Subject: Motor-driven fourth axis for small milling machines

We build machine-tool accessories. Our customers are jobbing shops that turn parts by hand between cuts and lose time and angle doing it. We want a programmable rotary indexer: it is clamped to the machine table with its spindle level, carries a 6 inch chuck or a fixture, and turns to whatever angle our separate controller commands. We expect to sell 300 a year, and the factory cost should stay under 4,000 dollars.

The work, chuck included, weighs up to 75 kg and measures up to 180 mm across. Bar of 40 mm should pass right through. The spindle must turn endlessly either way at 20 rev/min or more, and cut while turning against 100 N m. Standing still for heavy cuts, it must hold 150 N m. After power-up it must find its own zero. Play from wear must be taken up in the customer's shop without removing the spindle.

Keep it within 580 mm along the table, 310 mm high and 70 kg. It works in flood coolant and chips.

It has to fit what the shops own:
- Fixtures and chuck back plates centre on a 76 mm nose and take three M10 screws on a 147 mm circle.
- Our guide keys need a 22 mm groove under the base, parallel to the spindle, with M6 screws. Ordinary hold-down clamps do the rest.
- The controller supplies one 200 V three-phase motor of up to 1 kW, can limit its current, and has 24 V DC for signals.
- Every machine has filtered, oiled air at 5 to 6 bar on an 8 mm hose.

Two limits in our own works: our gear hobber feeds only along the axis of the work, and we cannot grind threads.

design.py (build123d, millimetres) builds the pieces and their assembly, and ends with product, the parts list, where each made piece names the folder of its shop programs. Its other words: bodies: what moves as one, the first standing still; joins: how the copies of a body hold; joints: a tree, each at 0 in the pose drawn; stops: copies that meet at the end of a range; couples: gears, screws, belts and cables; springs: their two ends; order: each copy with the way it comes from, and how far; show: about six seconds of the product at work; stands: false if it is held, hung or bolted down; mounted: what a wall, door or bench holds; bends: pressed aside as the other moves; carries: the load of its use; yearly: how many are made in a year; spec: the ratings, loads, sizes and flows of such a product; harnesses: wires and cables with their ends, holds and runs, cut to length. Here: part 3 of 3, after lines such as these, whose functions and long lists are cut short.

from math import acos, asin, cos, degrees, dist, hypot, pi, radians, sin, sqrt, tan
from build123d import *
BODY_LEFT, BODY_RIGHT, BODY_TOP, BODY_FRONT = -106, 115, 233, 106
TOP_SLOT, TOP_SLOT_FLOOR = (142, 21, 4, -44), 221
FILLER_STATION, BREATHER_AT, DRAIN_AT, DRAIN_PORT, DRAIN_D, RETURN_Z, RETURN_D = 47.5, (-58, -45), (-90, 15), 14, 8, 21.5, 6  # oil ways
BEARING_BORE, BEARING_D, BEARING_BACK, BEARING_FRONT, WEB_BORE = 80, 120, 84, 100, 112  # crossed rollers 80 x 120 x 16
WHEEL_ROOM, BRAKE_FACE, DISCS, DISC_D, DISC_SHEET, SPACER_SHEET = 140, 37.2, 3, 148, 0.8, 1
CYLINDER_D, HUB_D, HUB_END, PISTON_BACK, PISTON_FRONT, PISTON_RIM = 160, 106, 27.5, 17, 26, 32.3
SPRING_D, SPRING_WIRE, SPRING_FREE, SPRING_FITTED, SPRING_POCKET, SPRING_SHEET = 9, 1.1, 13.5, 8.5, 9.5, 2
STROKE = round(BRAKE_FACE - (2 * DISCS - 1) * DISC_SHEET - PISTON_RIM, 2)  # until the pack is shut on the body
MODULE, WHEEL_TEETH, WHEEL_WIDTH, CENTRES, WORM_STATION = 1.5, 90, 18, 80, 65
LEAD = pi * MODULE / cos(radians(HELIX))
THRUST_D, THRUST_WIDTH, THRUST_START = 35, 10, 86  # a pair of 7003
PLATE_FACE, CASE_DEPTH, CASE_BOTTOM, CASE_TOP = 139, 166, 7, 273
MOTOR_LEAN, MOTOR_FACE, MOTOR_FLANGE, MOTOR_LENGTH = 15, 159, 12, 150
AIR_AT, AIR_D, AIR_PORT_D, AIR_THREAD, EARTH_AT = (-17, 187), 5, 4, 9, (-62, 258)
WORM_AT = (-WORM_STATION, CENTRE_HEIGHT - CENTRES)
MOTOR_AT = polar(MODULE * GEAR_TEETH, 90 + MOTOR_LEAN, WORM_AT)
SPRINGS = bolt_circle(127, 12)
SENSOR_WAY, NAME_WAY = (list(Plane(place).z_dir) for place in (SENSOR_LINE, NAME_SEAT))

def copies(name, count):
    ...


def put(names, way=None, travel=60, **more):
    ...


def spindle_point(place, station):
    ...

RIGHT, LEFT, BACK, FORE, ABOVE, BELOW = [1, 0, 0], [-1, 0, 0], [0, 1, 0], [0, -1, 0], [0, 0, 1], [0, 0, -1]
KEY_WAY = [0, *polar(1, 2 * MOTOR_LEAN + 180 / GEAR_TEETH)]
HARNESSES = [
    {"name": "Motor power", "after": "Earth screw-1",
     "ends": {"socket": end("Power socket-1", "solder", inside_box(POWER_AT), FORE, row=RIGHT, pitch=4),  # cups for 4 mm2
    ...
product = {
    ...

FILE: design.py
    "joints": [
        {"name": "motor", "type": "hinge", "on": "frame", "moves": "rotor", "at": [MOTOR_FACE, *MOTOR_AT], "axis": RIGHT},
        {"name": "worm", "type": "hinge", "on": "frame", "moves": "worm", "at": [THRUST_START + THRUST_WIDTH, *WORM_AT], "axis": RIGHT},
        {"name": "spindle", "type": "hinge", "on": "frame", "moves": "spindle", "at": spindle_point((0, 0), BEARING_BACK), "axis": FORE},
        {"name": "clamp", "type": "slide", "on": "frame", "moves": "piston", "at": spindle_point((0, 0), PISTON_FRONT), "axis": FORE,
         "range": [0, STROKE]}],
    "bends": [[f"Brake disc-{DISCS}", "Clamp piston-1"]],
    "stops": [{"joint": "clamp", "at": 0, "between": ["Clamp piston-1", "Rear cover-1"]},
              {"joint": "clamp", "at": STROKE, "between": ["Clamp piston-1", f"Brake disc-{DISCS}"]}],
    "couples": [{"follows": "worm", "drive": "motor", "ratio": -1, "between": ["Driven gear-1", "Motor gear-1"]},
                {"follows": "spindle", "drive": "worm", "ratio": -1 / WHEEL_TEETH, "between": ["Worm wheel-1", "Worm shaft-1"]}],
    "springs": [{"copy": name, "from": ["frame", spindle_point(at, HUB_END)], "to": ["piston", spindle_point(at, HUB_END - SPRING_FITTED)]}
                for name, at in zip(copies("Return spring", len(SPRINGS)), SPRINGS)],
    "order": [
        put("Body-1"),
        {"group": "tube", "steps": [put("Eccentric tube-1"), put("Needle bearing-1", LEFT), put("Tube O-ring-1", LEFT, 180),
                                    put("Collar O-ring-1", RIGHT)]},
        put("@tube", RIGHT, 200), put("Tube clamp-1", LEFT), put(copies("Tube screw", 4), LEFT),
        {"group": "spindle", "steps": [put("Spindle-1"), put(["Main bearing outer-1", "Main bearing inner-1"], BACK, 100),
                                       put("Wheel key-1", RIGHT)]},
        put("@spindle", FORE, 140),
        {"group": "retainer", "steps": [put("Bearing retainer-1"), put("Front seal-1", FORE), put("Bore O-ring-1", BACK)]},
        put("@retainer", FORE, 80), put(copies("Retainer seal", 6), FORE), put(copies("Retainer screw", 6), FORE),
        {"group": "wheel", "steps": [put("Worm wheel-1"), put("Home dog-1", ABOVE), put("Dog screw-1", ABOVE)]},
        put("@wheel", BACK, 100), put("Spindle locknut-1", BACK),
        {"group": "worm", "steps": [put("Worm shaft-1"), *[put([f"Worm bearing inner-{i}", f"Worm bearing outer-{i}"], RIGHT, 70) for i in (1, 2)],
                                    put("Gear spacer-1", RIGHT), put("Worm key-1", BACK)]},
        put("@worm", RIGHT, 200, lead=LEAD, at=[0, *WORM_AT]),
        put("Bearing nut-1", RIGHT), put("Driven gear-1", RIGHT), put("Worm locknut-1", RIGHT),
        put(copies("Adjusting screw", 2), BACK), put(copies("Locking screw", 2), BACK),
        put(copies("Plate pin", 3), BACK), put("Brake disc-1", BACK),
        *[put(name, BACK) for i in range(1, DISCS) for name in (f"Disc spacer-{i}", f"Brake plate-{i}", f"Brake disc-{i + 1}")],
        put("Compression ring-1", BACK), put(copies("Ring screw", 2), BACK),
        {"group": "nose", "steps": [put("Nose adapter-1"), put("Drive pin-1", BACK)]},
        put("@nose", FORE), put(copies("Adapter screw", 6), BACK, 150),
        {"group": "piston", "steps": [put("Clamp piston-1"), put(["Bore O-ring-2", "Hub O-ring-1"], BACK)]},
        {"group": "clamp", "steps": [put("Rear cover-1"), put(["Rear seal-1", "Cover O-ring-1", *copies("Guide pin", 2)], FORE),
                                     put("@piston", FORE), put(copies("Return spring", len(SPRINGS)), FORE), put("Spring plate-1", FORE),
                                     put(copies("Hub screw", 6), FORE)]},
        put("@clamp", BACK), put(copies("Cover screw", 8), BACK),
        {"group": "end cover", "steps": [put("Worm end cover-1"), put("End cover O-ring-1", RIGHT), put("Oil window-1", LEFT)]},
        put("@end cover", LEFT), put(copies("End cover screw", 4), LEFT), put("Drain plug-1", LEFT),
        {"group": "side plate", "steps": [put("Side plate-1"), put(["Gear case O-ring-1", "Port O-ring-1"], LEFT),
                                          put(["Gear case O-ring-2", "Jack pin-1"], RIGHT)]},
        put("@side plate", RIGHT), put(copies("Side plate screw", 4), RIGHT), put("Air tee-1", RIGHT),
        {"group": "motor", "steps": [put(["Servo motor-1", "Motor shaft-1"]), put("Motor O-ring-1", LEFT), put("Motor key-1", KEY_WAY),
                                     put("Motor gear-1", LEFT), put("Gear set screw-1", KEY_WAY), put("Motor plate-1", LEFT, 80),
                                     put(copies("Motor lock washer", 4), RIGHT, 180), put(copies("Motor screw", 4), RIGHT, 180),
                                     put("Jack nut-1", ABOVE), put("Jack screw-1", ABOVE)]},
        put("@motor", RIGHT, 80), put(copies("Motor plate washer", 4), RIGHT, 180), put(copies("Motor plate screw", 4), RIGHT, 190),
        {"group": "sensor", "steps": [put("Sensor nut-1"), put("Home sensor-1", SENSOR_WAY)]}, put("@sensor", SENSOR_WAY, 110),
        put("Pressure switch-1", RIGHT), put("Solenoid valve-1", RIGHT), put(copies("Valve screw", 2), RIGHT),
        put("Earth lock washer-1", RIGHT), put("Earth screw-1", RIGHT), put(copies("Tie rod", 4), RIGHT, 200),
        {"group": "cover", "steps": [put("Back panel-1"), put("Rear box-1", BACK), put("Box cap-1", BELOW), put("Box cap-2", ABOVE),
                                     put("Motor cover-1", FORE), put(copies("Cover lug", 4), LEFT), put("End frame-1", RIGHT),
                                     put(["Air inlet-1", "Exhaust silencer-1", "Earth stud-1"], BACK),
                                     *[put(name, path=[[0, -100, 0], [180, 0, 0]]) for name in (
                                         *copies("Panel nut", 2), "Tie mount-1", "Earth lock washer-2", "Earth nut-1")]]},
        put("@cover", RIGHT, 280),
        *[put(name, path=[[0, -110, 0], [150, 0, 0]]) for name in ("Signal socket-1", "Encoder socket-1", "Power socket-1", "Earth nut-2")],
        put(["Power socket nut-1", "Encoder socket nut-1", "Panel nut-3"], BACK),
        put("End gasket-1", RIGHT), put(copies("End plate spacer", 6), RIGHT), put("End plate-1", RIGHT),
        put(copies("End plate lock washer", 6), RIGHT), put(copies("Tie rod nut", 4) + copies("End plate screw", 2), RIGHT),
        put(copies("Guide key screw", 2), BELOW),
        put(["Filler plug-1", "Breather-1", "Grease nipple-1"], ABOVE), put("Index block-1", ABOVE), put(copies("Block screw", 2), ABOVE),
        put("Index plate-1", FORE), put(copies("Index screw", 2), FORE),
        put("Nameplate-1", NAME_WAY), put(copies("Drive stud", 4), NAME_WAY), put("Eye bolt-1", ABOVE)],
    "show": [{"move": {"motor": -60 * WHEEL_TEETH}, "seconds": 1.3}, {"move": {"clamp": STROKE}, "seconds": 0.5},
             {"move": {"clamp": 0}, "seconds": 0.4}, {"move": {"motor": 120 * WHEEL_TEETH}, "seconds": 3.3},
             {"move": {"clamp": STROKE}, "seconds": 0.5}],
    "harnesses": HARNESSES,
    "carries": [{"on": ["Nose adapter-1"], "newtons": 750}],
    "stands": False,  # clamped to the machine table in use
    "mounted": ["Body-1"],
    "spec": {
        # the separate controller has the fuses, limits the motor to its rated 4.8 N m, and holds it still while the clamp is on
        "size": [516, None, 273], "grams": 59000, "volts": 200, "watts": 1000,
        "mates": [["Nose adapter-1", "PCD 147"], ["Nose adapter-1", "M10"], ["Motor plate-1", "servo 130 input"],
                  ["Motor gear-1", "keyed hub 22"], ["Side plate-1", "G1/8 port"], ["Air inlet-1", "push-in 8"]],
        "work": [{"drive": "motor", "by": "motor", "out": "spindle", "travel": 360 / WHEEL_TEETH, "newtons": 100000, "rated": 4800}],
        "loads": [{"joint": "spindle", "newton_metres": 100}, {"in": "Rear cover-1", "bar": 6}],
        "flows": [{"of": "air", "bar": 6, "in": [PLATE_FACE - 3, *AIR_AT], "bore": 1,
                   "out": spindle_point((0, -WHEEL_ROOM / 2), PISTON_BACK + 0.5)},
                  {"of": "oil", "in": [0, -FILLER_STATION, TOP_SLOT_FLOOR - 13], "out": [BODY_LEFT + 13, *DRAIN_AT], "bore": 4}]},
}
